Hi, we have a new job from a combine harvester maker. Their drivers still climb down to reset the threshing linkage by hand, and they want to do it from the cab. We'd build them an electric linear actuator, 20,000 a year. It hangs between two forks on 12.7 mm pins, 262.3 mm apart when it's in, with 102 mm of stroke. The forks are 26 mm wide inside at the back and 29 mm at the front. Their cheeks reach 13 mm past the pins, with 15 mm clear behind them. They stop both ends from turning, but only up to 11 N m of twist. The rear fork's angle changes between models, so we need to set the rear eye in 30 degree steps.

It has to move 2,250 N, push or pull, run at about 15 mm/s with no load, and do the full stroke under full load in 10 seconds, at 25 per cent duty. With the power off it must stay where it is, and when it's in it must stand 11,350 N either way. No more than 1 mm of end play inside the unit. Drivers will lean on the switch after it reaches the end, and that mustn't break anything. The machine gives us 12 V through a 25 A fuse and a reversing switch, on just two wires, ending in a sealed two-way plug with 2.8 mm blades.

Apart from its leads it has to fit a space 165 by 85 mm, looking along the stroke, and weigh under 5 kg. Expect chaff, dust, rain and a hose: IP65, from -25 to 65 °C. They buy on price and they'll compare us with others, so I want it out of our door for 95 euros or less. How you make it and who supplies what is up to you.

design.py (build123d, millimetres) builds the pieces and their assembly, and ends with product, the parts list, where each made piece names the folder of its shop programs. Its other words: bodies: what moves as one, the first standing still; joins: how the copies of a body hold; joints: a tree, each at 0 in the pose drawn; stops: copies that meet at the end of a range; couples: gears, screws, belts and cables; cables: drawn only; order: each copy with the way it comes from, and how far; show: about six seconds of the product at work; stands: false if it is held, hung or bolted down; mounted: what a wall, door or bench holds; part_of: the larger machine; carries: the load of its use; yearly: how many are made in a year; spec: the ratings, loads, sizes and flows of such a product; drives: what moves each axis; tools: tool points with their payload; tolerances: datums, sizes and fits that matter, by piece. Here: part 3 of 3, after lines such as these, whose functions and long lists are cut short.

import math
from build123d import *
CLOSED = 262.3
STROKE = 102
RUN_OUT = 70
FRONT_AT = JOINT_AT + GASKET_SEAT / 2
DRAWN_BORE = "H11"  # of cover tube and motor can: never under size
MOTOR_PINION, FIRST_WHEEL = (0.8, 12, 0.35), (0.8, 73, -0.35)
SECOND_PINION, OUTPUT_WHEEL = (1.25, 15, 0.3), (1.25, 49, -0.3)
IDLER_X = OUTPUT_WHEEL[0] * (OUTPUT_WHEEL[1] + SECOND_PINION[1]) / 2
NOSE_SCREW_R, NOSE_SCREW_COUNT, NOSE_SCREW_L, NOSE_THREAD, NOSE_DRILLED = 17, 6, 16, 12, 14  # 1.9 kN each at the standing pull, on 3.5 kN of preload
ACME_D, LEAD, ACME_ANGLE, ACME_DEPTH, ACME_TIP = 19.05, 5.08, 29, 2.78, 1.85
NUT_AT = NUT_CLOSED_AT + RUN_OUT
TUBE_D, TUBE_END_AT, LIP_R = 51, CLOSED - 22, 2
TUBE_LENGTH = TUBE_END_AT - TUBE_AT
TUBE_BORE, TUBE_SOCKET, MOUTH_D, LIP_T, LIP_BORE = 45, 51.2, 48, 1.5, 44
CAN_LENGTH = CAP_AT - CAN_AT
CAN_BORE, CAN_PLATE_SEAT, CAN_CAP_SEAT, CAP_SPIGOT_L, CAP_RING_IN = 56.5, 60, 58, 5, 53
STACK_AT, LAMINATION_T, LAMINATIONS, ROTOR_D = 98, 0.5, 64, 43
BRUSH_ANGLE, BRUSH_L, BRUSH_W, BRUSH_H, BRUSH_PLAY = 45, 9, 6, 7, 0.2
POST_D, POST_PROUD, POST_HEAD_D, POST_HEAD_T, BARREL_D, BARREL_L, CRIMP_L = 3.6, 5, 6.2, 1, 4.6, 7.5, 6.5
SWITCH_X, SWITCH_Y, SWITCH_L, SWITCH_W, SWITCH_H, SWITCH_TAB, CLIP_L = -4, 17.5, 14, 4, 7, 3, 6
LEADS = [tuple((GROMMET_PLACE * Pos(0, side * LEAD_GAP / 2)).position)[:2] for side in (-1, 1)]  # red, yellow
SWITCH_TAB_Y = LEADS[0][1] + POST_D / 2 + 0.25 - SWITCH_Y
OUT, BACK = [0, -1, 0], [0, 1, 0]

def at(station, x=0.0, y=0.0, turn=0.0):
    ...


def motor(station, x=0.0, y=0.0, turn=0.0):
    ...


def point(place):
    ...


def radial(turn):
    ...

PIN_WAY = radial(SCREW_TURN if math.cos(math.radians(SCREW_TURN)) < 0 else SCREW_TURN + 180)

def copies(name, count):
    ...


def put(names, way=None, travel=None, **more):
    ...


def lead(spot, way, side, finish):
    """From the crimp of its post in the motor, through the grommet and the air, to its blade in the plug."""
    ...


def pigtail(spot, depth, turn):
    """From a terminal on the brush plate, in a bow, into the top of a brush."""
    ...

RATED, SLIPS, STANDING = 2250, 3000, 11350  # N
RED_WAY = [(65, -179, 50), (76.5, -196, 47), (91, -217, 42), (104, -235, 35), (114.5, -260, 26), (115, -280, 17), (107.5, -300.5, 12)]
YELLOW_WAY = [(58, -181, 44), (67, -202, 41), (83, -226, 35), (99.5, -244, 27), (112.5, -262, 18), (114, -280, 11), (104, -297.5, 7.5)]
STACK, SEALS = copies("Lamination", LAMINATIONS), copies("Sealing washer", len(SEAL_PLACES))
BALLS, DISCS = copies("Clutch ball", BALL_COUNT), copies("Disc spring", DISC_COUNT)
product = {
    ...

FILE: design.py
    "joints": [
        # The rod isn't keyed: it slides because the machine's two pins keep it from turning
        {"name": "stroke", "type": "slide", "on": "frame", "moves": "rod", "at": point(at(TUBE_END_AT)), "axis": OUT, "range": [-RUN_OUT, STROKE - RUN_OUT]},
        {"name": "screw", "type": "hinge", "on": "frame", "moves": "screw", "at": point(at(FRONT_AT)), "axis": OUT},
        {"name": "idler", "type": "hinge", "on": "frame", "moves": "idler", "at": point(at(FRONT_AT, IDLER_X)), "axis": OUT},
        {"name": "rotor", "type": "hinge", "on": "frame", "moves": "rotor", "at": point(motor(STACK_AT)), "axis": OUT},
    ],
    "stops": [
        {"joint": "stroke", "at": -RUN_OUT, "between": ["Drive nut-1", "Thrust plate-1"]},
        {"joint": "stroke", "at": STROKE - RUN_OUT, "between": ["Drive nut-1", "Stop collar-1"]},
    ],
    "couples": [
        {"follows": "screw", "drive": "stroke", "ratio": -360 / LEAD, "between": ["Lead screw-1", "Drive nut-1"]},
        {"follows": "idler", "drive": "screw", "ratio": -OUTPUT_WHEEL[1] / SECOND_PINION[1], "between": ["Compound gear-1", "Output gear-1"]},
        {"follows": "rotor", "drive": "idler", "ratio": -FIRST_WHEEL[1] / MOTOR_PINION[1], "between": ["Motor shaft-1", "Compound gear-1"]},
    ],
    # 3,500 rpm / 19.9 x 5.08 mm = 15 mm/s; 0.33 N m x 19.9 x 0.8 (gears) x 0.35 (screw) x 2 pi / 5.08 mm = 2,270 N; the clutch limits the peak.
    # Screw, nut, tube bore, clutch and gears get one lithium EP2 grease without MoS2 or PTFE, friction 0.11 to 0.17:
    # the rated load then takes 0.25 to 0.325 N m at the motor, and the thread, which locks above 0.095, holds it without power.
    "drives": [{"joint": "stroke", "by": ["Magnet-1", "Winding-1"], "rated": RATED, "peak": SLIPS, "speed": 15, "brake": False}],
    "tools": [{"on": "Rod end-1", "at": point(at(CLOSED + RUN_OUT)), "payload_kg": 229}],
    # One rail: 12 V from the combine, through its 25 A fuse and its centre-off reversing switch, which is also the stop; 2.6 A free, 13.2 A at rated load.
    # Motor: plug blade 1, red lead (2 mm2), post 1, thermal switch, pigtail, brush 1, commutator and winding, brush 2, pigtail, post 2, yellow lead, plug blade 2.
    # Red on plus runs the rod out. There is no board, brake, encoder or limit switch: the screw locks itself and the clutch slips at the stops.
    "cables": [
        lead(LEADS[0], RED_WAY, -1, "#d8343c plastic"),
        lead(LEADS[1], YELLOW_WAY, 1, "#f0dc6a plastic"),
        pigtail((SWITCH_X + SWITCH_L / 2 + SWITCH_TAB - 1, SWITCH_Y + SWITCH_TAB_Y), POST_PROUD, BRUSH_ANGLE),
        pigtail(LEADS[1], POST_PROUD, BRUSH_ANGLE + 180),
    ],
    "order": [
        put("Front housing-1"),
        put(["Front bush-1", "Flanged bush-1"], BACK, 15),  # every bush is pressed in on a sizing mandrel
        {"group": "screw", "steps": [
            put("Lead screw-1"),
            *[put(name, BACK, 85) for name in ("Thrust plate-1", "Front thrust washer-2", "Front needle bearing-1", "Front thrust washer-1", "Thrust hub-1")],
            put("Thrust pin-1", PIN_WAY, 30),
            *[put(name, BACK, 65) for name in ("Thrust washer-2", "Needle bearing-1", "Thrust washer-1")],
        ]},
        put("@screw", OUT, 85),
        put(copies("Thrust plate screw", NOSE_SCREW_COUNT), OUT, 20),
        put("Drive nut-1", OUT, 75, lead=LEAD, at=point(at(NUT_AT))),  # screw and nut are greased first
        put("Stop collar-1", OUT, 15),
        put("Tip guide-1", OUT, 15),
        put("Tip washer-1", OUT, 10),
        put("Tip screw-1", OUT, 20),
        {"group": "rod", "steps": [put("Rod-1"), put("Rod end-1", OUT, 15)]},
        put("@rod", OUT, 80),
        put("Flange gasket-1", OUT, 270),
        {"group": "tube", "steps": [
            put("Tube flange-1"),
            put("Cover tube-1", OUT, 15),
            put("Rod guide-1", OUT, 30),
            put(["Guide O-ring-1", "Rod wiper-1"], OUT, 15),
            put("End washer-1", OUT, 15),
        ]},
        put("@tube", OUT, 270),
        {"group": "motor", "steps": [
            put("Motor cap-1"),
            put(["Grommet-1", "Wave washer-1"], BACK, 20),
            put("Cap O-ring-1", BACK, 15),
            {"group": "brush gear", "steps": [
                put("Brush plate-1"),
                put(copies("Terminal post", 2), BACK, 15),  # each with its lead crimped in, lead first
                put("Thermal switch-1", BACK, 15),
            ]},
            put("@brush gear", BACK, 20),  # the leads, still without their blades, slide out through the grommet
            put(copies("Brush plate screw", 2), BACK, 15),
            {"group": "armature", "steps": [
                put("Motor shaft-1"),
                {"group": "stack", "steps": [put(STACK[0]), *[put(name, OUT, 5) for name in STACK[1:]]]},  # the die stacks and locks them
                put("@stack", OUT, 70),  # in one stroke
                put("Core coat-1", in_place="poured"),
                put("Commutator-1", OUT, 35),  # clocked by a blade in its slot and one in the stack's
                put("Winding-1", in_place="wound"),
                put(["Pinion bearing inner-1", "Pinion bearing outer-1"], BACK, 35),
                put(["Cap bearing inner-1", "Cap bearing outer-1"], OUT, 15),
            ]},
            put("@armature", BACK, 35),
            # The brushes go in from outside, onto the commutator; their pigtails are soldered from the side while the can is off
            *[put(f"{name}-{k + 1}", radial(BRUSH_ANGLE + 180 * k), 25) for k in range(2) for name in ("Brush", "Brush spring", "Brush cap")],
            {"group": "stator", "steps": [
                put("Motor can-1"),
                put("Motor plate-1", BACK, 15),
                put("Magnet spacer-1", OUT, 80),
                put(copies("Magnet", 2), OUT, 70),  # magnetised in the can, north at the keyway
            ]},
            put("@stator", BACK, 105),
        ]},
        put("Motor gasket-1", OUT, 15),
        put("@motor", OUT, 35),
        put(SEALS[:2], OUT, 15),
        put(copies("Tie bolt", 2), OUT, 100),
        {"group": "idler", "steps": [put("Compound gear-1"), put("Intermediate shaft-1", BACK, 45)]},
        put("@idler", BACK, 25),
        {"group": "clutch", "steps": [
            put("Clutch hub-1"),
            *[put(names, BACK, 30) for names in ("Output gear-1", BALLS, "Clutch plate-1", *DISCS, "Clutch nut-1")],
        ]},
        put("@clutch", BACK, 50),
        put("Clutch clip-1", radial(180), 20),
        {"group": "rear", "steps": [
            put("Rear housing-1"),
            put(["Flanged bush-2", *copies("Dowel", 2)], OUT, 35),
            {"group": "mount", "steps": [put("Rear mount-1"), put("Rear bush-1", OUT, 15), put("Mount O-ring-1", BACK, 45)]},
            put("@mount", OUT, 85),
            put("Mount nut-1", BACK, 40),
            put("Housing gasket-1", OUT, 15),
        ]},
        put("@rear", BACK, 55),
        put(SEALS[2:6], OUT, 15),
        put(copies("Housing bolt", 4), OUT, 70),
        put(SEALS[6], BACK, 30),
        put("End screw-1", BACK, 55),
        put(["Plug body-1", "Plug retainer-1", *copies("Plug blade", 2), *copies("Wire seal", 2)], [0, 0, 1], 30),
    ],
    "show": [
        {"move": {"stroke": STROKE - RUN_OUT}, "seconds": 1.2, "steady": True},
        {"move": {"stroke": -RUN_OUT}, "seconds": 3.4, "steady": True},
        {"move": {"stroke": 0}, "seconds": 2.3, "steady": True},
    ],
    # Both tubes are ordered by their bore, which is drawn over a mandrel and stays uncut: the nut's flange slides in the one, magnets and spacer sit in the other
    "tolerances": {
        "Cover tube": {"features": [{"at": [0, 0, TUBE_LENGTH / 2], "d": TUBE_BORE, "size": DRAWN_BORE}]},
        "Motor can": {"features": [{"at": [0, 0, CAN_LENGTH / 2], "d": CAN_BORE, "size": DRAWN_BORE}]},
    },
    "carries": [{"on": ["Rod end-1"], "newtons": RATED, "way": BACK}],
    "spec": {
        "grams": 4500,
        "volts": 12,
        "watts": 160,
        "ip": 65,
        "work": [{"drive": "rotor", "by": "motor", "out": "stroke", "travel": STROKE, "newtons": RATED, "rated": 330}],
        "loads": [{"on": "Rod end-1", "newtons": STANDING, "way": way, "at": point(at(CLOSED + RUN_OUT))} for way in (OUT, BACK)],
    },
}
